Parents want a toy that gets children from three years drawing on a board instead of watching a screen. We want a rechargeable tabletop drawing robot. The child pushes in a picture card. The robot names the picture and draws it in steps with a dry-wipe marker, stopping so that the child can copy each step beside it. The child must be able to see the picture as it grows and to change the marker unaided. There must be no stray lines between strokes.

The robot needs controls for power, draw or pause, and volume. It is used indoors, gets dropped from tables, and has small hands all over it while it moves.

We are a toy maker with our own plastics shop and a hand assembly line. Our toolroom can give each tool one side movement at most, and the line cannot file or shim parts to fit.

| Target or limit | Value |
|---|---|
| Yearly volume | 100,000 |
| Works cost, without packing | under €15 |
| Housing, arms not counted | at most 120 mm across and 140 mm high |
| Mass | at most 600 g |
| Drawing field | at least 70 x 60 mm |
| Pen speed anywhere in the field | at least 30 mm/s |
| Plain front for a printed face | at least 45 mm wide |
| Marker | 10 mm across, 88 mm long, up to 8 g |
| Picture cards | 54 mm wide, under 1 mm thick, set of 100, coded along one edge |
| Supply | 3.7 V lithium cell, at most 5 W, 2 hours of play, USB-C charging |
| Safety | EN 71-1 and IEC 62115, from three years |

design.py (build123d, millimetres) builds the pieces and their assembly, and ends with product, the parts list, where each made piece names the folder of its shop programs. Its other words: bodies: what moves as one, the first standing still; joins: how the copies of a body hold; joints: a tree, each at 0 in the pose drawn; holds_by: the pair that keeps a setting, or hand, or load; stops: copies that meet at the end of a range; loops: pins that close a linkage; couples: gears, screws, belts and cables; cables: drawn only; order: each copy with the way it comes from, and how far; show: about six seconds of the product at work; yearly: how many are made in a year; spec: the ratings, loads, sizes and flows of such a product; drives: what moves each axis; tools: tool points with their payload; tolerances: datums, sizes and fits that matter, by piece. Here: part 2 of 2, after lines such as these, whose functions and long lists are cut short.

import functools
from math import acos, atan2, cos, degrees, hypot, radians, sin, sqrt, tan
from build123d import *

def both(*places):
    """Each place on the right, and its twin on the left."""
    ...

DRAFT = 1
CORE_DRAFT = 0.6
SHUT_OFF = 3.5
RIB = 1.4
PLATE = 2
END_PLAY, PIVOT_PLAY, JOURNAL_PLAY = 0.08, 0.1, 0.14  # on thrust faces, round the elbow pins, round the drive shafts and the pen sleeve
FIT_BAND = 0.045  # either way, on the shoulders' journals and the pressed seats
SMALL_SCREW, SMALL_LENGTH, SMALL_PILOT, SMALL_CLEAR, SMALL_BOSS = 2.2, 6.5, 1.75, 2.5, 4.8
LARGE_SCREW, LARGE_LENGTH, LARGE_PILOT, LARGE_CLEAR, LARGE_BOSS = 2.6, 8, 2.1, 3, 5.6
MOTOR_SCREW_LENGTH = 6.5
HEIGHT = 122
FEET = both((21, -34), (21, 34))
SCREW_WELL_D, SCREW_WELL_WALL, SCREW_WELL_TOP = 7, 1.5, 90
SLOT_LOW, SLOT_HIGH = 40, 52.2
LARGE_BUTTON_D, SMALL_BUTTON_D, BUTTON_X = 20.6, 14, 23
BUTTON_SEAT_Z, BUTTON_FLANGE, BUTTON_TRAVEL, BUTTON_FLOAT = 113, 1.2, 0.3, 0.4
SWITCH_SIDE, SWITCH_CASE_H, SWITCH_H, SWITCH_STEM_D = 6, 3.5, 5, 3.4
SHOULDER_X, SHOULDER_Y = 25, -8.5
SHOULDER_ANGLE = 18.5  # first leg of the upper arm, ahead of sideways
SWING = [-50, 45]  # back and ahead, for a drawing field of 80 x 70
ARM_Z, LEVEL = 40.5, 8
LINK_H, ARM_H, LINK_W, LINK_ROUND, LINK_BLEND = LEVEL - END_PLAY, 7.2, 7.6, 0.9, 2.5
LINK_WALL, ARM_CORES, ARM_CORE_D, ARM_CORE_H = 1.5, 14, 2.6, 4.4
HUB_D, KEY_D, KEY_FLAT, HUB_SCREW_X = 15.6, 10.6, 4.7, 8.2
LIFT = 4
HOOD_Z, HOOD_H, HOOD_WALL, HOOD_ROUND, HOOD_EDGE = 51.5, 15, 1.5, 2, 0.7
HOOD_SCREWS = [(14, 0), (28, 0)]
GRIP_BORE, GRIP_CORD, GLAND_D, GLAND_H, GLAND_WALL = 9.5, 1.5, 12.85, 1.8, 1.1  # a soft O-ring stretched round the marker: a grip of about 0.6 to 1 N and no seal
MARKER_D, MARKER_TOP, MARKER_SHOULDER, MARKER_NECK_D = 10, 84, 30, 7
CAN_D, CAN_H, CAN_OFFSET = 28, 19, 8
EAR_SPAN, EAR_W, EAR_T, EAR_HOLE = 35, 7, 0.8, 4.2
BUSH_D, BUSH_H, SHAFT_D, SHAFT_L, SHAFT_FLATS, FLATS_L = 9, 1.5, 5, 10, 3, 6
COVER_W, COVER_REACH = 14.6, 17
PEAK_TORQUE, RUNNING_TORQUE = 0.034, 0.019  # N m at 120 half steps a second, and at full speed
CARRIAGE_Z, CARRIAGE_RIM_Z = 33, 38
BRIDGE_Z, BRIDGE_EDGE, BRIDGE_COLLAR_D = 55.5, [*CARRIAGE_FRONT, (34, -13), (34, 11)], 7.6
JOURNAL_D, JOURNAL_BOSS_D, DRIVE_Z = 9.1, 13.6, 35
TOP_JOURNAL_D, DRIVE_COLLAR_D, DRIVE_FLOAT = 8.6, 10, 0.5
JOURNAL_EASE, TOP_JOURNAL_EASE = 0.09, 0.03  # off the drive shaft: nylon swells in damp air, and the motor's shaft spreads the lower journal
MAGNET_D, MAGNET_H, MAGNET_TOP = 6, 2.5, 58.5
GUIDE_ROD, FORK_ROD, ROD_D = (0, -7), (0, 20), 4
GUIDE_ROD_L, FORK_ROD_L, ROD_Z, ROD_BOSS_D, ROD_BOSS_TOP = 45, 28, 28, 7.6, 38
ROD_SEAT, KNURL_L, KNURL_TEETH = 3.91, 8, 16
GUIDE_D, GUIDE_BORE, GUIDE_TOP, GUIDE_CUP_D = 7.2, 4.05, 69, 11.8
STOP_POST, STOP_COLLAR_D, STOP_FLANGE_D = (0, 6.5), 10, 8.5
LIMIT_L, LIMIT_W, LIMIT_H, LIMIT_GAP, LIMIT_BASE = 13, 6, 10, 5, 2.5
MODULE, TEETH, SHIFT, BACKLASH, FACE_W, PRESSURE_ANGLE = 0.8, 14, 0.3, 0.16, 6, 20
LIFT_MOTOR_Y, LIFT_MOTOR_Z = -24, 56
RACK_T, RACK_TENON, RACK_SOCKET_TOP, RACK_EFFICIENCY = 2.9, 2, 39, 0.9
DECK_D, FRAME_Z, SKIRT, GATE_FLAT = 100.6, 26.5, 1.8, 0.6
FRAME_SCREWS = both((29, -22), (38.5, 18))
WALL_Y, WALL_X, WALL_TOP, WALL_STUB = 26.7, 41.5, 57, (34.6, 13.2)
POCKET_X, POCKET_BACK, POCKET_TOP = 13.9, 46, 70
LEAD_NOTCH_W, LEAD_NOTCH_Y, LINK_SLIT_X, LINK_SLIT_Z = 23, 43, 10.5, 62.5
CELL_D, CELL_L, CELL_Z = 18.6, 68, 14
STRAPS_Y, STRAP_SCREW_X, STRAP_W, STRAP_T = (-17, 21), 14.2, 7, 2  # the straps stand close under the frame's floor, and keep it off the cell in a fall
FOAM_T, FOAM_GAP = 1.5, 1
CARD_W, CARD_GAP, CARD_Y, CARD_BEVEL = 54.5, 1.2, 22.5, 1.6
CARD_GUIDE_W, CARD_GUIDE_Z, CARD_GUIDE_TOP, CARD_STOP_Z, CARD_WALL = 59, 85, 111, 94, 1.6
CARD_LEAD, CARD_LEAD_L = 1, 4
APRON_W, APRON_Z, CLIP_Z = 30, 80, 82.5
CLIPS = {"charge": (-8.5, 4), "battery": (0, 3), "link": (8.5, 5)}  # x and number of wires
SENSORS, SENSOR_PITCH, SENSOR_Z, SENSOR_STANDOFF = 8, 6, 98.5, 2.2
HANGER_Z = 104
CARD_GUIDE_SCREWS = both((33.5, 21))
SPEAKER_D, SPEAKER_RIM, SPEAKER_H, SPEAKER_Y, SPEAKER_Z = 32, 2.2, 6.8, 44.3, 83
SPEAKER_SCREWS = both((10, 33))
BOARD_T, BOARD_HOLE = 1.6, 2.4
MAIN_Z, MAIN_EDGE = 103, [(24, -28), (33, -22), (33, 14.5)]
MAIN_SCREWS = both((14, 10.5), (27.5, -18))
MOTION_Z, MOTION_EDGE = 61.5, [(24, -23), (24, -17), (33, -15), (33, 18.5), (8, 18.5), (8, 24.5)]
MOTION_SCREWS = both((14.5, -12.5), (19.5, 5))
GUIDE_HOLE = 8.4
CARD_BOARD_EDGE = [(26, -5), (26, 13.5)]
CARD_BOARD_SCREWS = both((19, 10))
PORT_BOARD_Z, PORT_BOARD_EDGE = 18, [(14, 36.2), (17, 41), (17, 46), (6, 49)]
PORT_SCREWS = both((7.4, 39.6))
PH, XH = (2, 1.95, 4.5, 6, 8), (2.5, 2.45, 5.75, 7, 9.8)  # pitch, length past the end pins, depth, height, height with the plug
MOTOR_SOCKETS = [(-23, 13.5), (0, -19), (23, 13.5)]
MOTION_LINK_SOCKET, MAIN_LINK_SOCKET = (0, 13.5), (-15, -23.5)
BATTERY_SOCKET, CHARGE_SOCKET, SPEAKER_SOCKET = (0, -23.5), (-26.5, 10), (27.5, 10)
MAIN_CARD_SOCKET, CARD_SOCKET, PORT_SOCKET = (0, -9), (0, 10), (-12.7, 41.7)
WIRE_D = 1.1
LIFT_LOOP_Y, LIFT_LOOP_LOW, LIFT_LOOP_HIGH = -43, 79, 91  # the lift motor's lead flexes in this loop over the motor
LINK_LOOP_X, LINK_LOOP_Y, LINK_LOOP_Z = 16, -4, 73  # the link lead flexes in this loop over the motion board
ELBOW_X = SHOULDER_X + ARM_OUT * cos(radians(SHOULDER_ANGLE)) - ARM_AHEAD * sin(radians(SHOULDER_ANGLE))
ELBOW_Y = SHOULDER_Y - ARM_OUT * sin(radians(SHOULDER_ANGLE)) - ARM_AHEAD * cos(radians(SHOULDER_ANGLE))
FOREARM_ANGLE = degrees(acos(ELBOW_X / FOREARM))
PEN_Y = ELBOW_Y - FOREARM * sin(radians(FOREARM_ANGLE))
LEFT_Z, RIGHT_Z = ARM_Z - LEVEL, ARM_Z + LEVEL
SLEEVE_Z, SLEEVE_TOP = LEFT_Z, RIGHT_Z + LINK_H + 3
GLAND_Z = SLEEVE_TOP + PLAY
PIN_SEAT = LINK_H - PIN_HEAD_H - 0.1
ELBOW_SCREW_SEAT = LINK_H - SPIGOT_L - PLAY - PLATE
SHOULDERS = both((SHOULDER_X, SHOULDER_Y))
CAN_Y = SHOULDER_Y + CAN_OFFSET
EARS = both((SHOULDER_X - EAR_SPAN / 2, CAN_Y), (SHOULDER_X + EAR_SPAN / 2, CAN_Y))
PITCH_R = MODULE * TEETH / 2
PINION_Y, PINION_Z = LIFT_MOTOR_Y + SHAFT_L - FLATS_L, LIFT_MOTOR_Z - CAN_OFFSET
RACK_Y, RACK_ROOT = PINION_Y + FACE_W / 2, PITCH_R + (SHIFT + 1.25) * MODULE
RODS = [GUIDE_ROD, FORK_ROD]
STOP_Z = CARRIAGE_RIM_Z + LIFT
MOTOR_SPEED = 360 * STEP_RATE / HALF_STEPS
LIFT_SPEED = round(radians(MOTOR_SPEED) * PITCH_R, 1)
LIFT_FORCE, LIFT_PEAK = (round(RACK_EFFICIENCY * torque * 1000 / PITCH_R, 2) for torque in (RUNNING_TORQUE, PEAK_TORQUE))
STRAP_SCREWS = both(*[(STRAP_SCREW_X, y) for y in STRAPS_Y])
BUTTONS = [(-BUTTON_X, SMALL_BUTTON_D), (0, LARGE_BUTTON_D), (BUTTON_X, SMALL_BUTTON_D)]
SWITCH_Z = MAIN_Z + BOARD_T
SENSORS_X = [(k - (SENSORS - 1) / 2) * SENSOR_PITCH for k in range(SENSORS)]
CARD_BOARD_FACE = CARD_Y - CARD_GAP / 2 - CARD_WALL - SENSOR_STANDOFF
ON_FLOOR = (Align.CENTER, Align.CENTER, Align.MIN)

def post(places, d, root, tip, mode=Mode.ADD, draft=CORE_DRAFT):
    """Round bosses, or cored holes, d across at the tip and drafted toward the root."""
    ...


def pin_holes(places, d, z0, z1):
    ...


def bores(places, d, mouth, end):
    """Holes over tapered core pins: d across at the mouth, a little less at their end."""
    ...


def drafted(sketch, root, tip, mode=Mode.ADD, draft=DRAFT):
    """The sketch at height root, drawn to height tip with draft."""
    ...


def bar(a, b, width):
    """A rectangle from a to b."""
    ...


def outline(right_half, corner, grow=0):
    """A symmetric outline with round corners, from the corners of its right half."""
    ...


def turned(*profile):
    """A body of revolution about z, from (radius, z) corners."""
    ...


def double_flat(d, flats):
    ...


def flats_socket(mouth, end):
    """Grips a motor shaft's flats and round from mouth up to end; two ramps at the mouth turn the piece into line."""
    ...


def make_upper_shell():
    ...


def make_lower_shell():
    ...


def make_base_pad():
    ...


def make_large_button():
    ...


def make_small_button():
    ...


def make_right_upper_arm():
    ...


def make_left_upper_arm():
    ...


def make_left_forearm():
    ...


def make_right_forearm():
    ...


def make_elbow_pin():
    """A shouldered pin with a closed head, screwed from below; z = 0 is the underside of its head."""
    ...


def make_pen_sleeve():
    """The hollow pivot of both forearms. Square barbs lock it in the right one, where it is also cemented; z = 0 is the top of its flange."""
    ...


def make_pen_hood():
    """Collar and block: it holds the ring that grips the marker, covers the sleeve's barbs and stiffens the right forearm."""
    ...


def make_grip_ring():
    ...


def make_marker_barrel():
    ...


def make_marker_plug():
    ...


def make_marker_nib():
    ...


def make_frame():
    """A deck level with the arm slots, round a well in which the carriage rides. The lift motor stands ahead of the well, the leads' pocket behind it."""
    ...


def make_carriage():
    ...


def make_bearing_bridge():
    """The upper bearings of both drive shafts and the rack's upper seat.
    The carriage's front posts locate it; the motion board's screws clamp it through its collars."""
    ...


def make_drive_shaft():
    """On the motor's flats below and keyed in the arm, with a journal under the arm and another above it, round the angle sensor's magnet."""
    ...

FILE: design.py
def make_lift_pinion():
    pressure = radians(PRESSURE_ANGLE)
    base, tip, root = PITCH_R * cos(pressure), PITCH_R + MODULE * (1 + SHIFT), PITCH_R - MODULE * (1.25 - SHIFT)
    involute = lambda r: degrees(tan(acos(base / r)) - acos(base / r))
    half = 90 / TEETH + degrees((SHIFT * MODULE * tan(pressure) - BACKLASH / 4) / PITCH_R) + involute(PITCH_R)
    polar = lambda r, angle: (r * cos(radians(angle)), r * sin(radians(angle)))
    radii = [base + (tip - base) * k / 5 for k in range(6)]
    grip = flats_socket(0, FACE_W)
    with BuildPart() as pinion:
        with BuildSketch():
            with BuildLine():
                for tooth in range(TEETH):
                    mid, pitch = tooth * 360 / TEETH, 360 / TEETH
                    rise, fall = ([polar(r, mid + side * (half - involute(r))) for r in radii] for side in (-1, 1))
                    Line(polar(root, mid - half - 0.8), rise[0])
                    Spline(*rise)
                    ThreePointArc(rise[-1], polar(tip, mid), fall[-1])
                    Spline(*fall)
                    Line(fall[0], polar(root, mid + half + 0.8))
                    ThreePointArc(polar(root, mid + half + 0.8), polar(root, mid + pitch / 2), polar(root, mid + pitch - half - 0.8))
            make_face()
        extrude(amount=FACE_W)
        add(grip, mode=Mode.SUBTRACT)
    return pinion.part


def make_lift_rack():
    """A toothed post: its foot stands in the carriage's socket, its tenon in the bridge."""
    pitch, line = radians(180) * MODULE, PITCH_R + SHIFT * MODULE
    tip, back, foot, shoulder = line - MODULE, RACK_ROOT + RACK_T, CARRIAGE_Z + PLATE, BRIDGE_Z - END_PLAY
    half = lambda x: pitch / 4 - BACKLASH / 4 + (x - line) * tan(radians(PRESSURE_ANGLE))
    with BuildPart() as rack:
        with BuildSketch(Plane.XZ.offset(-RACK_Y)):
            Polygon((RACK_ROOT, foot), (back, foot), (back, shoulder), (RACK_ROOT + RACK_TENON, shoulder), (RACK_ROOT + RACK_TENON, BRIDGE_Z + PLATE),
                    (RACK_ROOT, BRIDGE_Z + PLATE), align=None)
            with Locations([(0, PINION_Z + (k + 0.5) * pitch) for k in range(-3, 2)]):
                Polygon((tip, half(tip)), (tip, -half(tip)), (RACK_ROOT, -half(RACK_ROOT)), (RACK_ROOT, half(RACK_ROOT)), align=None)
        extrude(amount=FACE_W / 2, both=True)
    return rack.part


def strap_arch(grow=0):
    side, roof = CELL_D / 2 + 0.7 + grow, CELL_D / 2 + FOAM_GAP + grow
    return outline([(side + (5 + 0.5 * roof) * tan(radians(SHUT_OFF)), -5), (side, 0.5 * roof), (0.5 * side, roof)], 1 + grow)


def make_cell_strap():
    """z = 0 is the cell's axis."""
    reach = STRAP_SCREW_X + 2.8
    with BuildPart() as strap:
        extrude(Plane.XZ * strap_arch(STRAP_T), STRAP_W / 2, both=True)
        Box(2 * reach, STRAP_W, PLATE, align=ON_FLOOR)
        extrude(Plane.XZ * strap_arch(), STRAP_W / 2, both=True, mode=Mode.SUBTRACT)
        drafted(bar((-reach, 0), (reach, 0), STRAP_W), 0, CELL_D, Mode.INTERSECT)
        pin_holes(both((STRAP_SCREW_X, 0)), SMALL_CLEAR, 0, PLATE)
    return strap.part


def make_cell_foam():
    with BuildPart() as foam:
        with BuildSketch():
            RectangleRounded(8.5, STRAP_W - 0.5, 1)
        extrude(amount=FOAM_T)
    return foam.part


# Card guide and speaker clamp stand upright: their z points to the back, their y down


def wire_clips():
    """A slot for each lead to the base, with a throat through which its wires are pressed."""
    edge, row, throat = SENSOR_Z - APRON_Z, SENSOR_Z - CLIP_Z, WIRE_D / 2 - 0.05
    with BuildSketch() as clips:
        for x, wires in CLIPS.values():
            with Locations((x, row)):
                SlotOverall(wires * (WIRE_D + 0.05) + 0.6, WIRE_D + 0.4)
            Polygon((x - throat, row), (x + throat, row), (x + throat, edge - 0.7), (x + throat + 0.7, edge),
                    (x - throat - 0.7, edge), (x - throat, edge - 0.7), align=None)
    return clips.sketch


def guide_hanger_holes():
    return [(x, SENSOR_Z - HANGER_Z + PLATE / 2, y - CARD_BOARD_FACE - SENSOR_STANDOFF) for x, y in CARD_GUIDE_SCREWS]


def clamp_hanger_holes():
    return [(x, SPEAKER_Z - HANGER_Z + PLATE / 2, y - SPEAKER_Y + SPEAKER_RIM) for x, y in SPEAKER_SCREWS]


def make_card_guide():
    """Front wall, side rails and stop of the card's channel; the back wall is the upper shell's. The apron below clips the leads to the base."""
    top, low, stop = SENSOR_Z - CARD_GUIDE_TOP, SENSOR_Z - CARD_GUIDE_Z, SENSOR_Z - CARD_STOP_Z
    back, rail = CARD_WALL + CARD_GAP + RIB, CARD_W / 2 + 0.25
    hanger_x, tab, hanger_z = guide_hanger_holes()[0]
    with BuildPart() as channel:
        with BuildSketch(mode=Mode.PRIVATE) as plan:
            Polygon((rail + CARD_LEAD, top - 1), (rail, top + CARD_LEAD_L), (rail, stop),
                    (-rail, stop), (-rail, top + CARD_LEAD_L), (-rail - CARD_LEAD, top - 1), align=None)
        drafted(plan.sketch, back, 0)
        with BuildSketch(Plane.YZ):
            Polygon((top - 1, -1), (low, -1), (low, CARD_WALL), (top + CARD_LEAD_L, CARD_WALL), (top - 1, CARD_WALL - CARD_LEAD), align=None)
        extrude(amount=CARD_GUIDE_W, both=True, mode=Mode.SUBTRACT)
    with BuildPart() as guide:
        drafted(bar((0, top), (0, low), CARD_GUIDE_W), 0, back)
        add(channel.part, mode=Mode.SUBTRACT)
        drafted(bar((0, stop + CARD_WALL), (0, low + 1), 2 * rail), back, CARD_WALL, Mode.SUBTRACT)
        drafted(bar((0, low - 1), (0, SENSOR_Z - APRON_Z), APRON_W), 0, CARD_WALL)
        extrude(wire_clips(), CARD_WALL, dir=(0, 0, 1), mode=Mode.SUBTRACT)
        with Locations([(x, 0) for x in SENSORS_X]):
            Box(SENSOR_PITCH - 2, 4.6, CARD_WALL, align=ON_FLOOR, mode=Mode.SUBTRACT)
        for tip in (-SENSOR_STANDOFF, back):
            post(CARD_BOARD_SCREWS, SMALL_BOSS, 0, tip)
        bores(CARD_BOARD_SCREWS, SMALL_PILOT, back, -SENSOR_STANDOFF)
        for side in (1, -1):
            for tip in (hanger_z - 3.2, back):
                drafted(bar((side * (CARD_GUIDE_W / 2 - 1.5), tab), (side * (hanger_x + 3), tab), PLATE), 0, tip, draft=CORE_DRAFT)
        with Locations(guide_hanger_holes()):
            Cylinder(SMALL_CLEAR / 2, 2 * PLATE, rotation=(90, 0, 0), mode=Mode.SUBTRACT)
    return guide.part


def make_speaker_clamp():
    """z = 0 is the seat of the speaker's rim."""
    screw_x, _, screw_z = clamp_hanger_holes()[0]
    top, wide = SPEAKER_Z - HANGER_Z, screw_x + 3.3
    with BuildPart() as clamp:
        with BuildSketch() as plate:
            Circle(SPEAKER_D / 2 + 1.6)
            Rectangle(2 * wide, -top, align=(Align.CENTER, Align.MAX))
        drafted(plate.sketch, 0, -PLATE, draft=CORE_DRAFT)
        post([(0, 0)], SPEAKER_D + 3.1, 0, SPEAKER_RIM - 0.4, draft=DRAFT)
        post([(0, 0)], SPEAKER_D + 0.1, SPEAKER_RIM, 0, Mode.SUBTRACT, DRAFT)
        pin_holes([(0, 0)], SPEAKER_D - 5, -PLATE, 0)
        drafted(bar((-wide, top + PLATE / 2), (wide, top + PLATE / 2), PLATE), 0, screw_z - 3, draft=CORE_DRAFT)
        with Locations(clamp_hanger_holes()):
            Cylinder(SMALL_CLEAR / 2, 2 * PLATE, rotation=(90, 0, 0), mode=Mode.SUBTRACT)
    return clamp.part


# Bare boards


def board(edge, screws):
    with BuildPart() as bare:
        extrude(outline(edge, 1), BOARD_T)
        pin_holes(screws, BOARD_HOLE, 0, BOARD_T)
    return bare.part


def make_main_board():
    return board(MAIN_EDGE, MAIN_SCREWS)


def make_motion_board():
    plain = board(MOTION_EDGE, MOTION_SCREWS)
    with BuildPart() as bare:
        add(plain)
        pin_holes([GUIDE_ROD], GUIDE_HOLE, 0, BOARD_T)
    return bare.part


def make_card_board():
    return board(CARD_BOARD_EDGE, CARD_BOARD_SCREWS)


def make_port_board():
    return board(PORT_BOARD_EDGE, PORT_SCREWS)


# Bought parts


def make_stepper_case():
    """The shaft stands on the origin, the front face is z = 0."""
    with BuildPart() as case:
        with Locations((0, CAN_OFFSET, -CAN_H)):
            Cylinder(CAN_D / 2, CAN_H, align=ON_FLOOR)
        fillet(case.edges().sort_by(Axis.Z)[0], 1)
        with Locations((0, CAN_OFFSET, 2 - CAN_H)):
            Box(COVER_W, COVER_REACH, CAN_H - 2.5, align=(Align.CENTER, Align.MIN, Align.MIN))
        with BuildSketch(Plane((0, CAN_OFFSET, 0))):
            SlotCenterToCenter(EAR_SPAN, EAR_W)
            with GridLocations(EAR_SPAN, 0, 2, 1):
                Circle(EAR_HOLE / 2, mode=Mode.SUBTRACT)
        extrude(amount=-EAR_T)
        Cylinder(BUSH_D / 2, BUSH_H, align=ON_FLOOR)
        pin_holes([(0, 0)], SHAFT_D + 0.05, -6, BUSH_H)
    return case.part


def make_stepper_shaft():
    with BuildPart() as shaft:
        with Locations((0, 0, -6)):
            Cylinder(SHAFT_D / 2, 6 + SHAFT_L - FLATS_L, align=ON_FLOOR)
        extrude(double_flat(SHAFT_D, SHAFT_FLATS), SHAFT_L)
        chamfer(shaft.faces().sort_by(Axis.Z)[-1].edges(), 0.3)
    return shaft.part


def chamfered_round(d, length, edge):
    with BuildPart() as rod:
        Cylinder(d / 2, length, align=ON_FLOOR)
        chamfer(rod.edges().filter_by(GeomType.CIRCLE), edge)
    return rod.part


def make_rod(length):
    plain = chamfered_round(ROD_D, length, 0.4)
    with BuildPart() as rod:
        add(plain)
        with PolarLocations(ROD_D / 2, KNURL_TEETH):
            Box(0.3, 0.3, KNURL_L, rotation=(0, 0, 45), align=ON_FLOOR, mode=Mode.SUBTRACT)
    return rod.part


def make_magnet():
    return chamfered_round(MAGNET_D, MAGNET_H, 0.2)


def make_cell():
    return chamfered_round(CELL_D, CELL_L, 0.6)


def make_speaker():
    r, back = SPEAKER_D / 2, SPEAKER_RIM - SPEAKER_H
    with BuildPart() as speaker:
        add(turned((0, back), (8, back), (8, -2.4), (10, -2.4), (r - 3, 0), (r, 0), (r, SPEAKER_RIM), (r - 2.5, SPEAKER_RIM), (5, 0.4), (0, 1.2)))
    return speaker.part


def make_screw(d, length, flange=0):
    head_r, head_h = 0.95 * d, 0.83 * d
    with BuildPart() as screw:
        add(turned((0, -length), (0.1 * d, -length), (d / 2, 0.8 * d - length), (d / 2, 0), (head_r, 0), (head_r, 0.58 * head_h), (0.66 * head_r, head_h), (0, head_h)))
        if flange:
            Cylinder(flange / 2, 0.7, align=ON_FLOOR)
        with Locations((0, 0, head_h)):
            for turn in (0, 90):
                Box(d, 0.22 * d, head_h, rotation=(0, 0, turn), mode=Mode.SUBTRACT)
    return screw.part


def make_switch_case(stem_d, room_from, room_to):
    with BuildPart() as case:
        Box(SWITCH_SIDE, SWITCH_SIDE, SWITCH_CASE_H, align=ON_FLOOR)
        pin_holes([(0, 0)], stem_d + 1.1, room_from, room_to)
        pin_holes([(0, 0)], stem_d + 0.1, room_to, SWITCH_CASE_H)
    return case.part


def make_switch_stem(stem_d, collar, top):
    with BuildPart() as stem:
        add(turned((0, collar), (stem_d / 2 + 0.5, collar), (stem_d / 2 + 0.5, collar + 1), (stem_d / 2, collar + 1), (stem_d / 2, top), (0, top)))
    return stem.part


def make_limit_switch():
    with BuildPart() as switch:
        Box(LIMIT_L, LIMIT_W, LIMIT_H, align=ON_FLOOR)
        with Locations((0, 0, LIMIT_BASE)):
            Box(LIMIT_GAP, LIMIT_W, LIMIT_H, align=ON_FLOOR, mode=Mode.SUBTRACT)
    return switch.part


def make_header(series, ways):
    """A shrouded header with its keyway; z = 0 is the board's face."""
    pitch, ends, depth, high, _ = series
    length = pitch * (ways - 1) + 2 * ends
    with BuildPart() as header:
        Box(length, depth, high, align=ON_FLOOR)
        with Locations((0, 0, 1.5)):
            Box(length - 1, depth - 1, high, align=ON_FLOOR, mode=Mode.SUBTRACT)
            Box(1.2, depth, high, align=(Align.CENTER, Align.MIN, Align.MIN), mode=Mode.SUBTRACT)
    return header.part


def make_plug(series, ways):
    pitch, ends, depth, high, mated = series
    length = pitch * (ways - 1) + 2 * ends
    with BuildPart() as plug:
        with Locations((0, 0, 1.5)):
            Box(length - 0.98, depth - 0.98, mated - 1.5, align=ON_FLOOR)
            Box(1, depth / 2, high - 1.5, align=(Align.CENTER, Align.MIN, Align.MIN))
        with Locations((0, 0, mated - 1)):
            Box(length, depth - 0.5, 1, align=ON_FLOOR)
    return plug.part


if __name__ == "__main__":
    FLIP, UPRIGHT, FORWARD = Rot(180, 0, 0), Rot(-90, 0, 0), Rot(90, 0, 0)
    at_pen = lambda z, turn=FOREARM_ANGLE: Location((0, PEN_Y, z), (0, 0, turn))
    shoulders = [Pos(*SHOULDERS[0]) * Rot(0, 0, -SHOULDER_ANGLE), Pos(*SHOULDERS[1]) * Rot(0, 0, 180 + SHOULDER_ANGLE)]
    lift_motor = Pos(0, LIFT_MOTOR_Y, PINION_Z) * Rot(0, 0, 180) * FORWARD
    card_board = Pos(0, CARD_BOARD_FACE - BOARD_T, SENSOR_Z) * UPRIGHT
    speaker = Pos(0, SPEAKER_Y - SPEAKER_RIM, SPEAKER_Z) * UPRIGHT
    elbows = [Location((-ELBOW_X, ELBOW_Y, LEFT_Z), (0, 0, -FOREARM_ANGLE)), Location((ELBOW_X, ELBOW_Y, ARM_Z), (0, 0, -SHOULDER_ANGLE))]
    under_main = lambda place: Pos(*place, MAIN_Z) * FLIP
    on_motion = lambda place: Pos(*place, MOTION_Z + BOARD_T)
    link_places = [on_motion(MOTION_LINK_SOCKET), under_main(MAIN_LINK_SOCKET)]
    card_places = [card_board * Pos(*CARD_SOCKET) * FLIP, under_main(MAIN_CARD_SOCKET)]
    charge_places = [Pos(*PORT_SOCKET, PORT_BOARD_Z + BOARD_T) * Rot(0, 0, 90), under_main(CHARGE_SOCKET)]
    small, large, short = make_screw(SMALL_SCREW, SMALL_LENGTH), make_screw(LARGE_SCREW, LARGE_LENGTH), make_screw(LARGE_SCREW, MOTOR_SCREW_LENGTH)
    small_button, elbow_pin, drive_shaft, strap = make_small_button(), make_elbow_pin(), make_drive_shaft(), make_cell_strap()
    stepper_case, stepper_shaft = make_stepper_case(), make_stepper_shaft()
    assembly = Compound(children=[
        make_lower_shell(),  # Lower shell-1
        make_upper_shell(),  # Upper shell-1
        make_base_pad(),  # Base pad-1
        *[Pos(x, y, SCREW_WELL_TOP - PLATE) * FLIP * large for x, y in FEET],  # Shell screw
        Pos(0, 0, BUTTON_SEAT_Z) * make_large_button(),  # Large button-1
        Pos(-BUTTON_X, 0, BUTTON_SEAT_Z) * Rot(0, 0, 180) * small_button,  # Small button-1
        Pos(BUTTON_X, 0, BUTTON_SEAT_Z) * small_button,  # Small button-2
        Pos(0, 0, MAIN_Z) * make_main_board(),  # Main board-1
        *[under_main(place) * small for place in MAIN_SCREWS],  # Main board screw
        *[Pos(x, 0, SWITCH_Z) * make_switch_case(SWITCH_STEM_D, 2 - BUTTON_TRAVEL, 3) for x, _ in BUTTONS],  # Tactile switch
        *[Pos(x, 0, SWITCH_Z) * make_switch_stem(SWITCH_STEM_D, 2, SWITCH_H) for x, _ in BUTTONS],  # Tactile switch stem
        card_board * Pos(0, 0, BOARD_T + SENSOR_STANDOFF) * make_card_guide(),  # Card guide-1
        card_board * make_card_board(),  # Card board-1
        *[card_board * Pos(*place) * FLIP * small for place in CARD_BOARD_SCREWS],  # Card board screw
        *[Pos(x, y, HANGER_Z - PLATE) * FLIP * small for x, y in CARD_GUIDE_SCREWS],  # Card guide screw
        speaker * make_speaker(),  # Speaker-1
        speaker * make_speaker_clamp(),  # Speaker clamp-1
        *[Pos(x, y, HANGER_Z - PLATE) * FLIP * small for x, y in SPEAKER_SCREWS],  # Speaker clamp screw
        Pos(0, CELL_L / 2, CELL_Z) * FORWARD * make_cell(),  # Battery-1
        *[Pos(0, y, CELL_Z) * strap for y in STRAPS_Y],  # Cell strap
        *[Pos(0, y, CELL_Z + CELL_D / 2 + FOAM_GAP - FOAM_T) * make_cell_foam() for y in STRAPS_Y],  # Cell foam
        *[Pos(x, y, CELL_Z + PLATE) * small for x, y in STRAP_SCREWS],  # Strap screw
        Pos(0, 0, PORT_BOARD_Z) * make_port_board(),  # Port board-1
        *[Pos(x, y, PORT_BOARD_Z + BOARD_T) * small for x, y in PORT_SCREWS],  # Port board screw
        make_frame(),  # Frame-1
        *[Pos(x, y, FRAME_Z + PLATE) * large for x, y in FRAME_SCREWS],  # Frame screw
        Pos(*GUIDE_ROD, ROD_Z) * make_rod(GUIDE_ROD_L),  # Guide rod-1
        Pos(*FORK_ROD, ROD_Z) * make_rod(FORK_ROD_L),  # Short guide rod-1
        Pos(*STOP_POST, STOP_Z) * make_screw(LARGE_SCREW, LARGE_LENGTH, STOP_FLANGE_D),  # Lift stop screw-1
        make_carriage(),  # Carriage-1
        make_bearing_bridge(),  # Bearing bridge-1
        *[Pos(x, y, CARRIAGE_Z) * stepper_case for x, y in SHOULDERS],  # Stepper
        lift_motor * stepper_case,  # Stepper-3
        *[place * Pos(0, 0, CARRIAGE_Z) * stepper_shaft for place in shoulders],  # Stepper shaft
        lift_motor * stepper_shaft,  # Stepper shaft-3
        *[Pos(x, y, CARRIAGE_Z - EAR_T) * FLIP * short for x, y in EARS],  # Arm motor screw
        *[Pos(x, LIFT_MOTOR_Y - EAR_T, LIFT_MOTOR_Z) * FORWARD * short for x in (EAR_SPAN / 2, -EAR_SPAN / 2)],  # Lift motor screw
        lift_motor * Pos(0, 0, SHAFT_L - FLATS_L) * make_lift_pinion(),  # Lift pinion-1
        make_lift_rack(),  # Lift rack-1
        *[place * Pos(0, 0, DRIVE_Z) * drive_shaft for place in shoulders],  # Drive shaft
        *[place * Pos(0, 0, MAGNET_TOP - MAGNET_H) * make_magnet() for place in shoulders],  # Encoder magnet
        *[place * Pos(HUB_SCREW_X, 0, ARM_Z + ARM_H + PLATE) * small for place in shoulders],  # Hub screw
        Pos(0, 0, MOTION_Z) * make_motion_board(),  # Motion board-1
        *[on_motion(place) * small for place in MOTION_SCREWS],  # Motion board screw
        Pos(*FORK_ROD, MOTION_Z) * FLIP * make_limit_switch(),  # Limit switch-1
        *[on_motion(place) * make_header(XH, 5) for place in MOTOR_SOCKETS],  # Motor socket
        *[on_motion(place) * make_plug(XH, 5) for place in MOTOR_SOCKETS],  # Motor plug
        *[place * make_header(PH, 5) for place in link_places],  # Link socket
        *[place * make_plug(PH, 5) for place in link_places],  # Link plug
        *[place * make_header(PH, 6) for place in card_places],  # Reader socket
        *[place * make_plug(PH, 6) for place in card_places],  # Reader plug
        *[place * make_header(PH, 4) for place in charge_places],  # Charge socket
        *[place * make_plug(PH, 4) for place in charge_places],  # Charge plug
        under_main(SPEAKER_SOCKET) * make_header(PH, 2),  # Speaker socket-1
        under_main(SPEAKER_SOCKET) * make_plug(PH, 2),  # Speaker plug-1
        under_main(BATTERY_SOCKET) * make_header(PH, 3),  # Battery socket-1
        under_main(BATTERY_SOCKET) * make_plug(PH, 3),  # Battery plug-1
        Pos(-SHOULDER_X, SHOULDER_Y, ARM_Z) * Rot(0, 0, SHOULDER_ANGLE) * make_left_upper_arm(),  # Left upper arm-1
        shoulders[0] * Pos(0, 0, ARM_Z) * make_right_upper_arm(),  # Right upper arm-1
        at_pen(LEFT_Z, 180 - FOREARM_ANGLE) * make_left_forearm(),  # Left forearm-1
        at_pen(RIGHT_Z) * make_right_forearm(),  # Right forearm-1
        *[place * Pos(0, 0, LEVEL + PIN_SEAT) * elbow_pin for place in elbows],  # Elbow pin
        *[place * Pos(0, 0, ELBOW_SCREW_SEAT) * FLIP * large for place in elbows],  # Elbow screw
        at_pen(SLEEVE_Z) * make_pen_sleeve(),  # Pen sleeve-1
        at_pen(HOOD_Z) * make_pen_hood(),  # Pen hood-1
        *[at_pen(RIGHT_Z + LINK_H - LINK_WALL - 0.3) * Pos(*place) * FLIP * small for place in HOOD_SCREWS],  # Hood screw
        at_pen(GLAND_Z + GLAND_H - GRIP_CORD / 2) * make_grip_ring(),  # Grip ring-1
        at_pen(0) * make_marker_barrel(),  # Marker barrel-1
        at_pen(MARKER_TOP) * make_marker_plug(),  # Marker plug-1
        at_pen(0) * make_marker_nib(),  # Marker nib-1
    ])


def made(name, material, finish):
    return {name: {"folder": name.lower().replace(" ", "_"), "material": material, "finish": finish}}


def bought(what, material, finish, grams):
    return {"bought": what, "material": material, "finish": finish, "grams": grams}


def copies(name, count):
    return [f"{name}-{k + 1}" for k in range(count)]


def put(names, way=None, travel=20):
    names = [names] if isinstance(names, str) else names
    return {"put": names, "from": way, "travel": travel} if way else {"put": names}


def held(*places, **more):
    """Round features that the moulder holds to the close band."""
    return [{"at": list(place), "size": [-FIT_BAND, FIT_BAND], **more} for place in places]


def lead(connector, colours, *way):
    """Wires side by side along a way of (body, place, direction), in a row along x or along a fourth item. A last item "plug" fans them out to its pitch."""
    def wire(k):
        for body, place, direction, *more in way:
            row = Vector(more[0] if more and more[0] != "plug" else RIGHT)
            across = row - row.project_to_line(Vector(direction))
            shift = across.normalized() * (k - (len(colours) - 1) / 2) * (connector[0] if "plug" in more else WIRE_D + 0.05)
            yield [body, list(Vector(place) + shift), direction]
    return [{"d": WIRE_D, "finish": f"{colour} plastic", "through": list(wire(k))} for k, colour in enumerate(colours)]


def service_loop(name):
    """A lead's way up through the deck's notch, through an S in the pocket and into its clip in the head."""
    x, (rear, middle, front) = CLIPS[name][0], (POCKET_BACK + 0.5 - 8 * k for k in range(3))
    high, low = POCKET_TOP - 13, SLOT_LOW + 6
    return [("body", (x, rear, SLOT_LOW - PLATE), UP), ("body", (x, rear, high), UP), ("body", (x, rear - 4, high + 4), AHEAD), ("body", (x, middle, high), DOWN),
            ("body", (x, middle, low), DOWN), ("body", (x, middle - 4, low - 4), AHEAD), ("body", (x, front, low), UP), *into_clip(name, front)]


def into_clip(name, y):
    x = CLIPS[name][0]
    return [("body", (x, y, CLIP_Z - 7), UP), ("body", (x, CARD_Y + 0.5, CLIP_Z), AHEAD), ("body", (x, CARD_BOARD_FACE + 1, CLIP_Z), AHEAD)]


UP, DOWN, BACK, AHEAD, RIGHT, LEFT = [0, 0, 1], [0, 0, -1], [0, 1, 0], [0, -1, 0], [1, 0, 0], [-1, 0, 0]
YELLOW, ORANGE = "#fbbd12 plastic", "#f7762f plastic"
STEPPER = "28BYJ-48 geared stepper motor 5 V 0.2 A, 64:1 gearbox, 34 mN m"
MARKER = "dry-wipe marker 10 x 88"
TACTILE = "tactile switch 6 x 6 x 5, 1.6 N, 12 V 50 mA"
SMALL_SCREWS = ["Main board", "Card board", "Card guide", "Speaker clamp", "Strap", "Port board", "Hub", "Motion board", "Hood"]
CONNECTORS = {"Motor": "XH 5-way, 3 A", "Link": "PH 5-way, 2 A", "Reader": "PH 6-way, 2 A",
              "Charge": "PH 4-way, 2 A", "Battery": "PH 3-way, 2 A", "Speaker": "PH 2-way, 2 A"}
MAIN_SOCKETS = ["Link socket-2", "Reader socket-2", "Charge socket-2", "Speaker socket-1", "Battery socket-1"]  # no two have the same number of ways
MOTION_SOCKETS = [*copies("Motor socket", 3), "Link socket-1"]
SOCKETS = {"Main board-1": MAIN_SOCKETS, "Motion board-1": MOTION_SOCKETS, "Card board-1": ["Reader socket-1"], "Port board-1": ["Charge socket-1"]}
BUTTON_COPIES = {"power button": "Small button-1", "draw button": "Large button-1", "volume button": "Small button-2"}
MOTOR_WIRES = ["blue", "pink", "yellow", "orange", "red"]
MOTOR_PLUG_Z, MAIN_PLUG_Z = MOTION_Z + BOARD_T + XH[-1], MAIN_Z - PH[-1]
plugs = lambda sockets: [name.replace("socket", "plug") for name in sockets]

product = {
    "name": "Children's drawing robot toy",
    "yearly": 100000,
    "pieces": {
        **{k: v for name in ("Lower shell", "Upper shell", "Left upper arm", "Right upper arm", "Left forearm", "Right forearm", "Pen sleeve", "Pen hood", "Frame")
           for k, v in made(name, "ABS", YELLOW).items()},
        **made("Large button", "ABS", ORANGE),
        **made("Small button", "ABS", ORANGE),
        **made("Elbow pin", "acetal (POM)", YELLOW),
        **made("Drive shaft", "PA6", "ivory plastic"),
        **made("Lift pinion", "acetal (POM)", "white plastic"),
        **made("Lift rack", "PA6", "ivory plastic"),
        **{k: v for name in ("Carriage", "Bearing bridge", "Card guide", "Speaker clamp", "Cell strap") for k, v in made(name, "ABS", "black plastic").items()},
        **made("Base pad", "rubber", "grey rubber"),
        **made("Cell foam", "foam", "black foam"),
        **{k: v for name in ("Main board", "Motion board", "Card board", "Port board") for k, v in made(name, "FR4", "green plastic").items()},
        "Stepper": bought(STEPPER, "steel", "zinc steel", 34),
        "Stepper shaft": bought(STEPPER, "brass", "brass", 2),
        **{name: bought(f"ground steel shaft {ROD_D} h6 x {length}, one end knurled", "steel", "steel", round(0.098 * length, 1))
           for name, length in (("Guide rod", GUIDE_ROD_L), ("Short guide rod", FORK_ROD_L))},
        "Encoder magnet": bought(f"diametrally magnetised NdFeB disc magnet {MAGNET_D} x {MAGNET_H}, north pole marked", "steel", "chrome", 0.5),
        "Battery": bought("18650 lithium-ion battery pack 3.7 V 2.4 Ah with protection and thermistor", "steel", "blue plastic", 48),
        "Speaker": bought("speaker 32 mm 8 ohm 1 W", "steel", "black plastic", 11),
        "Tactile switch": bought(TACTILE, "PA6", "black plastic", 0.25),
        "Tactile switch stem": bought(TACTILE, "PA6", "black plastic", 0.05),
        "Limit switch": bought("ITR9608-F slotted optical switch, 5 mm gap, 20 mA", "PC", "black plastic", 0.7),
        "Grip ring": {"bought": f"ORING {GRIP_BORE}x{GRIP_CORD}"},  # silicone, 30 Shore A
        "Marker barrel": bought(MARKER, "PP", "white plastic", 5.5),
        "Marker plug": bought(MARKER, "PP", "black plastic", 0.4),
        "Marker nib": bought(MARKER, "PP", "black plastic", 0.1),
        **{f"{name} socket": bought(f"JST header {kind}", "PA6", "white plastic", 0.4) for name, kind in CONNECTORS.items()},
        **{f"{name} plug": bought(f"JST plug {kind}", "PA6", "white plastic", 0.4) for name, kind in CONNECTORS.items()},
        **{f"{name} screw": {"bought": f"TAPPING {SMALL_SCREW}x{SMALL_LENGTH}"} for name in SMALL_SCREWS},
        **{f"{name} screw": {"bought": f"TAPPING {LARGE_SCREW}x{LARGE_LENGTH}"} for name in ("Shell", "Frame", "Elbow")},
        **{f"{name} screw": {"bought": f"TAPPING {LARGE_SCREW}x{MOTOR_SCREW_LENGTH}"} for name in ("Arm motor", "Lift motor")},
        "Lift stop screw": {**bought(f"flanged thread-forming screw {LARGE_SCREW} x {LARGE_LENGTH}", "steel", "zinc steel", 0.8),
                            "threads": [{"male": True, "d": LARGE_SCREW, "pitch": -1.1, "from": [0, 0, 0], "to": [0, 0, -LARGE_LENGTH]}]},
    },
    # Each button lies loose on its switch's stem, with BUTTON_FLOAT of room under the shell; the two move as one
    "bodies": {
        "body": ["Lower shell-1"],
        "carriage": ["Carriage-1", "Stepper-1", "Stepper-2", *copies("Arm motor screw", 4), "Lift rack-1", "Bearing bridge-1", "Motion board-1",
                     *copies("Motion board screw", 4), "Limit switch-1", *MOTION_SOCKETS, *plugs(MOTION_SOCKETS)],
        "pinion": ["Lift pinion-1", "Stepper shaft-3"],
        "right upper arm": ["Right upper arm-1", "Drive shaft-1", "Stepper shaft-1", "Encoder magnet-1", "Hub screw-1", "Elbow pin-2", "Elbow screw-2"],
        "left upper arm": ["Left upper arm-1", "Drive shaft-2", "Stepper shaft-2", "Encoder magnet-2", "Hub screw-2"],
        "right forearm": ["Right forearm-1", "Pen sleeve-1", "Pen hood-1", *copies("Hood screw", 2), "Grip ring-1", "Marker barrel-1", "Marker plug-1", "Marker nib-1"],
        "left forearm": ["Left forearm-1", "Elbow pin-1", "Elbow screw-1"],
        **{name: [copy, f"Tactile switch stem-{k + 1}"] for k, (name, copy) in enumerate(BUTTON_COPIES.items())},
    },
    "joins": [
        ["Base pad-1", "Lower shell-1", "glue"],  # pad and foams are self-adhesive
        ["Speaker-1", "Speaker clamp-1", "glue"],
        ["Lift pinion-1", "Stepper shaft-3", "press"],
        ["Pen sleeve-1", "Right forearm-1", "glue"],  # solvent cement, run in from above
        ["Pen sleeve-1", "Right forearm-1", "snap"],
        ["Marker barrel-1", "Grip ring-1", "press"],  # a friction grip: the marker is changed, and its height set, by hand
        ["Limit switch-1", "Motion board-1", "solder"],
        *[[f"Cell foam-{k}", f"Cell strap-{k}", "glue"] for k in (1, 2)],
        *[[rod, "Frame-1", "press"] for rod in ("Guide rod-1", "Short guide rod-1")],
        *[[f"{part}-{k}", f"Drive shaft-{k}", join] for k in (1, 2) for part, join in (("Stepper shaft", "press"), ("Encoder magnet", "glue"))],
        *[[switch, "Main board-1", "solder"] for switch in copies("Tactile switch", 3)],
        *[[copy, f"Tactile switch stem-{k + 1}", "rests"] for k, copy in enumerate(BUTTON_COPIES.values())],
        *[[socket, name, "solder"] for name, sockets in SOCKETS.items() for socket in sockets],
        # the plugs hold by their friction locks and contacts
        *[[plug, socket, "press"] for sockets in SOCKETS.values() for socket, plug in zip(sockets, plugs(sockets))],
    ],

    # The shoulders' ranges are the controller's, which also keeps the forearms from falling in line and the hood off the shell.
    # At the final test each arm is run back against its stop, and that reading of its angle sensor is stored as its zero.
    # Pen down is counted in steps from the limit switch's edge, which also shows that each lift has taken place.
    "joints": [
        {"name": "lift", "type": "slide", "on": "body", "moves": "carriage", "at": [*GUIDE_ROD, (ROD_BOSS_TOP + GUIDE_TOP) / 2], "axis": UP, "range": [0, LIFT]},
        {"name": "lift pinion", "type": "hinge", "on": "body", "moves": "pinion", "at": [0, PINION_Y, PINION_Z], "axis": AHEAD},
        {"name": "right shoulder", "type": "hinge", "on": "carriage", "moves": "right upper arm", "at": [*SHOULDERS[0], ARM_Z], "axis": DOWN, "range": SWING},
        {"name": "left shoulder", "type": "hinge", "on": "carriage", "moves": "left upper arm", "at": [*SHOULDERS[1], ARM_Z], "axis": UP, "range": SWING},
        {"name": "right elbow", "type": "hinge", "on": "right upper arm", "moves": "right forearm", "at": [ELBOW_X, ELBOW_Y, RIGHT_Z], "axis": DOWN},
        {"name": "left elbow", "type": "hinge", "on": "left upper arm", "moves": "left forearm", "at": [-ELBOW_X, ELBOW_Y, ARM_Z], "axis": UP},
        *[{"name": name, "type": "slide", "on": "body", "moves": name, "at": [x, 0, BUTTON_SEAT_Z], "axis": DOWN, "range": [0, BUTTON_TRAVEL],
           "holds_by": [f"Tactile switch-{k + 1}", f"Tactile switch stem-{k + 1}"]} for k, (name, (x, _)) in enumerate(zip(BUTTON_COPIES, BUTTONS))],
    ],
    "loops": [{"between": ["left forearm", "right forearm"], "at": [0, PEN_Y, LEFT_Z + LINK_H / 2], "axis": UP}],
    "couples": [{"follows": "lift pinion", "drive": "lift", "ratio": degrees(1 / PITCH_R), "between": ["Lift pinion-1", "Lift rack-1"]}],
    "stops": [
        {"joint": "lift", "at": 0, "between": ["Carriage-1", "Frame-1"]},
        {"joint": "lift", "at": LIFT, "between": ["Carriage-1", "Lift stop screw-1"]},
        *[{"joint": f"{side.lower()} shoulder", "at": SWING[0], "between": [f"{side} upper arm-1", "Carriage-1"]} for side in ("Right", "Left")],
        *[{"joint": name, "at": end, "between": [f"Tactile switch stem-{k + 1}", f"Tactile switch-{k + 1}"]} for k, name in enumerate(BUTTON_COPIES) for end in (0, BUTTON_TRAVEL)],
    ],
    # Rated is what the steppers give at the stated speed, peak what they give when slow. The greased lift asks 1.9 N.
    "drives": [
        {"joint": "lift", "by": ["Stepper-3", "Stepper shaft-3"], "rated": LIFT_FORCE, "peak": LIFT_PEAK, "speed": LIFT_SPEED},
        {"joint": "right shoulder", "by": ["Stepper-1", "Stepper shaft-1"], "rated": RUNNING_TORQUE, "peak": PEAK_TORQUE, "speed": MOTOR_SPEED},
        {"joint": "left shoulder", "by": ["Stepper-2", "Stepper shaft-2"], "rated": RUNNING_TORQUE, "peak": PEAK_TORQUE, "speed": MOTOR_SPEED},
    ],
    "tools": [{"on": "Marker nib-1", "at": [0, PEN_Y, 0], "payload_kg": 0.008}],
    # Rails: USB 5 V, 0.6 A: port board > charge lead > charger on the main board, which lights the two lamps by the port.
    #        Battery 3.7 V, 1.4 A peak: the pack's own protection > battery lead (plus, minus, thermistor) > 2 A fuse on the main board > power switch > amplifier.
    #        The main processor reads the battery's and the port's volts; it starts no drawing on a low cell.
    #        5 V, 0.7 A: step-up converter on the main board > link lead > motion board.
    #        3.3 V, 0.1 A: two regulators on the main board (processor and flash; card board) and one on the motion board.
    # Three steppers, 0.2 A each: four transistors each on the motion board, by their own five-wire leads; their gear trains hold them, with no brake.
    # Two MT6701 angle sensors and the limit switch sit on the motion board and go to its processor.
    # Eight reflective sensors: multiplexer on the card board > reader lead > main processor. Speaker: amplifier > speaker lead.
    # The three buttons go to the main processor; at the power button it opens the power switch, which cuts all drives.
    # All leads are drawn at their full length. Link, battery and charge leads are clipped in the head; between clip and base each has about 100 mm,
    # enough to plug it in with the head beside the base. That length folds into the frame's pocket, walled off from the mechanism and the arm slots.
    "cables": [
        # arm motor leads
        *[wire for side in (1, -1) for wire in lead(
            XH, MOTOR_WIRES, ("carriage", (side * SHOULDER_X, CAN_Y + COVER_REACH, 30.5), BACK), ("carriage", (side * 24.5, 21.5, 35.5), UP),
            ("carriage", (side * 24.5, 22.5, MOTOR_PLUG_Z), UP), ("carriage", (side * 23.5, 18, MOTOR_PLUG_Z + 4.5), AHEAD),
            ("carriage", (*MOTOR_SOCKETS[1 + side], MOTOR_PLUG_Z), DOWN, "plug"))],
        # lift motor lead, with a long loop that takes up the lift
        *lead(XH, MOTOR_WIRES, ("body", (0, LIFT_MOTOR_Y - 3.5, LIFT_MOTOR_Z + COVER_REACH), UP), ("body", (0, LIFT_MOTOR_Y - 9.5, LIFT_LOOP_LOW), AHEAD),
              ("body", (0, LIFT_LOOP_Y, (LIFT_LOOP_LOW + LIFT_LOOP_HIGH) / 2), UP), ("body", (0, LIFT_LOOP_Y + 8, LIFT_LOOP_HIGH), BACK),
              ("carriage", (*MOTOR_SOCKETS[1], MOTOR_PLUG_Z), DOWN, "plug")),
        # link lead: a long level loop that takes up the lift, the wall's slit, a U in the pocket, the clip
        *lead(PH, ["red", "black", "white", "green", "yellow"], ("carriage", (*MOTION_LINK_SOCKET, MOTION_Z + BOARD_T + PH[-1]), UP, "plug"),
              ("carriage", (0, 7, LINK_LOOP_Z + 2), [0, -1, -0.5]), ("carriage", (LINK_LOOP_X - 6, LINK_LOOP_Y, LINK_LOOP_Z - 3), RIGHT, UP),
              ("body", (LINK_LOOP_X, LINK_LOOP_Y + 7, LINK_LOOP_Z), BACK, UP), ("body", (LINK_SLIT_X, 14, LINK_LOOP_Z), BACK, UP),
              ("body", (LINK_SLIT_X, WALL_Y - 2, POCKET_TOP - 3.5), [0, 1, -0.3], UP),
              ("body", (LINK_SLIT_X, WALL_Y + 1.5, POCKET_TOP - 4), BACK, UP), ("body", (LINK_SLIT_X, 34, 59), DOWN, BACK), ("body", (8.5, 33, SLOT_LOW + 8), DOWN),
              ("body", (8.5, 38, SLOT_LOW + 3), BACK), ("body", (8.5, 43, SLOT_LOW + 8), UP), ("body", (8.5, 39, 63), [0, -0.5, 1]), *into_clip("link", 31),
              ("body", (3, -2, 80), [-0.7, -1, 0], [1, -0.7, 0]), ("body", (-11, -17, 84.5), [-0.6, -1, 0.6]), ("body", (*MAIN_LINK_SOCKET, MAIN_PLUG_Z), UP, "plug")),
        # battery lead
        *lead(PH, ["red", "black", "white"], ("body", (0, CELL_L / 2, CELL_Z + 7.5), BACK), ("body", (0, 41, 27), [0, 0.7, 1]), *service_loop("battery"),
              ("body", (0, -8, 84), [0, -1, 0.15]), ("body", (*BATTERY_SOCKET, MAIN_PLUG_Z), UP, "plug")),
        # charge lead
        *lead(PH, ["black", "red", "orange", "green"], ("body", (*PORT_SOCKET, PORT_BOARD_Z + BOARD_T + PH[-1]), UP, BACK, "plug"), *service_loop("charge"),
              ("body", (-17.5, 9, 83.5), [-1, -0.1, 0.15], AHEAD), ("body", (*CHARGE_SOCKET, MAIN_PLUG_Z), UP, "plug")),
        # speaker lead
        *lead(PH, ["red", "black"], ("body", (5, SPEAKER_Y - SPEAKER_H, SPEAKER_Z + 3), AHEAD), ("body", (18, 26.8, 84), [1, -0.3, -0.15], BACK),
              ("body", (34, 17, 84), AHEAD), ("body", (*SPEAKER_SOCKET, MAIN_PLUG_Z), UP, "plug")),
        # reader lead
        *lead(PH, ["white", "green", "blue", "yellow", "black", "red"],
              ("body", (0, CARD_BOARD_FACE - BOARD_T - PH[-1], SENSOR_Z - CARD_SOCKET[1]), AHEAD, "plug"),
              ("body", (0, -2.5, SENSOR_Z - CARD_SOCKET[1]), AHEAD, "plug"), ("body", (*MAIN_CARD_SOCKET, MAIN_PLUG_Z), UP, "plug")),
    ],
    # Each stepper is run on test and stopped with its flats at the drawn angle.
    # Each magnet is bonded with its mark turned so that its sensor reads mid-scale in mid-swing.
    "order": [
        *[{"group": f"{side.lower()} arm", "steps": [
            put(f"Drive shaft-{k}"), put(f"{side} upper arm-1", DOWN, 15), put(f"Hub screw-{k}", UP, 20), put(f"Encoder magnet-{k}", UP, 10)]}
          for k, side in ((1, "Right"), (2, "Left"))],
        {"group": "carriage", "steps": [
            put("Carriage-1"),
            *[put([f"Stepper-{k}", f"Stepper shaft-{k}"], DOWN) for k in (1, 2)],
            put(copies("Arm motor screw", 4), DOWN, 30),
            put("@right arm", UP, 40),
            put("@left arm", UP, 40),
            put("Lift rack-1", UP, 40)]},
        {"group": "lift drive", "steps": [put(["Stepper-3", "Stepper shaft-3"]), put("Lift pinion-1", BACK, 10)]},
        {"group": "motion board", "steps": [put("Motion board-1"), put("Limit switch-1", DOWN, 10), put(MOTION_SOCKETS, UP, 10)]},
        {"group": "mechanism", "steps": [
            put("Frame-1"),
            put(["Guide rod-1", "Short guide rod-1"], UP, 45),
            put("@carriage", UP, 62),
            put("Lift stop screw-1", UP, 42),
            put("Bearing bridge-1", UP, 20),
            put("@motion board", UP, 25),
            put(copies("Motion board screw", 4), UP),
            put("@lift drive", AHEAD, 40),
            put(copies("Lift motor screw", 2), AHEAD, 35),
            put(plugs(MOTION_SOCKETS), UP, 12)]},
        {"group": "port board", "steps": [put("Port board-1"), put("Charge socket-1", UP, 10), put("Charge plug-1", UP, 10)]},
        *[{"group": f"strap {k}", "steps": [put(f"Cell strap-{k}"), put(f"Cell foam-{k}", DOWN, 15)]} for k in (1, 2)],
        {"group": "main board", "steps": [
            put("Main board-1"), *[put([f"Tactile switch-{k}", f"Tactile switch stem-{k}"], UP, 10) for k in (1, 2, 3)], put(MAIN_SOCKETS, DOWN, 10)]},
        {"group": "card reader", "steps": [
            put("Card board-1"), put("Reader socket-1", AHEAD, 10), put("Card guide-1", BACK, 10),
            put(copies("Card board screw", 2), AHEAD, 15), put("Reader plug-1", AHEAD, 10)]},
        {"group": "speaker", "steps": [put("Speaker clamp-1"), put("Speaker-1", BACK, 10)]},
        {"group": "hood", "steps": [put("Pen hood-1"), put("Grip ring-1", DOWN, 12)]},
        {"group": "forearms", "steps": [
            put("Right forearm-1"), put("Left forearm-1", DOWN, 10), put("Pen sleeve-1", DOWN, 35), put("@hood", UP, 15), put(copies("Hood screw", 2), DOWN, 50)]},
        put("Lower shell-1"),
        put("Battery-1", UP, 90),
        *[put(f"@strap {k}", UP, 80) for k in (1, 2)],
        put(copies("Strap screw", 4), UP, 80),
        {"put": ["@port board"], "path": [[0, -1.5, 0], [0, 0, 75]]},
        put(copies("Port board screw", 2), UP, 80),
        put("@mechanism", UP, 80),
        put(copies("Frame screw", 4), UP, 70),
        # the head lies beside the finished base while the leads from it are plugged in and clipped
        {"group": "head", "steps": [
            put("Upper shell-1"),
            put(list(BUTTON_COPIES.values()), DOWN, 80),
            put("@main board", DOWN, 70),
            put(copies("Main board screw", 4), DOWN, 70),
            put("@card reader", DOWN, 70),
            put(copies("Card guide screw", 2), DOWN, 70),
            put("@speaker", DOWN, 65),
            put(copies("Speaker clamp screw", 2), DOWN, 70),
            put(plugs(MAIN_SOCKETS), DOWN, 60)]},
        put("@head", UP, 50),
        put(copies("Shell screw", 4), DOWN, 100),
        put("Base pad-1", DOWN, 10),
        put("@forearms", AHEAD, 40),
        put(copies("Elbow pin", 2), UP, 25),
        put(copies("Elbow screw", 2), DOWN, 15),
        put(["Marker barrel-1", "Marker plug-1", "Marker nib-1"], UP, 75),
    ],
    "show": [
        {"move": {"draw button": BUTTON_TRAVEL}, "seconds": 0.2},
        {"move": {"draw button": 0, "lift": LIFT}, "seconds": 1},
        {"move": {"left shoulder": 8, "right shoulder": 8}, "seconds": 0.2},
        {"move": {"lift": 0}, "seconds": 1},
        {"move": {"left shoulder": 24, "right shoulder": -24}, "seconds": 0.8},
        {"move": {"left shoulder": -16, "right shoulder": -16}, "seconds": 1},
        {"move": {"left shoulder": -24, "right shoulder": 24}, "seconds": 1},
        {"move": {"left shoulder": 8, "right shoulder": 8}, "seconds": 0.8},
        {"move": {"lift": LIFT}, "seconds": 1},
    ],
    "tolerances": {
        "Carriage": {"features": held(*[(x, y, DRIVE_Z + 3) for x, y in SHOULDERS])},
        "Bearing bridge": {"features": held(*[(x, y, BRIDGE_Z + PLATE) for x, y in SHOULDERS])},
        "Drive shaft": {"features": held((0, 0, 3), d=JOURNAL_D - JOURNAL_EASE) + held((0, 0, BRIDGE_Z + PLATE - DRIVE_Z), d=TOP_JOURNAL_D - TOP_JOURNAL_EASE)},
        "Frame": {"features": held(*[(x, y, ROD_Z + KNURL_L / 2) for x, y in RODS])},
        "Lift pinion": {"features": held((0, 0, FACE_W / 2))},
    },
    "spec": {"grams": 520, "size": [None, None, HEIGHT], "volts": 3.7, "watts": 5, "run_hours": 2, "use": "toy"},
}
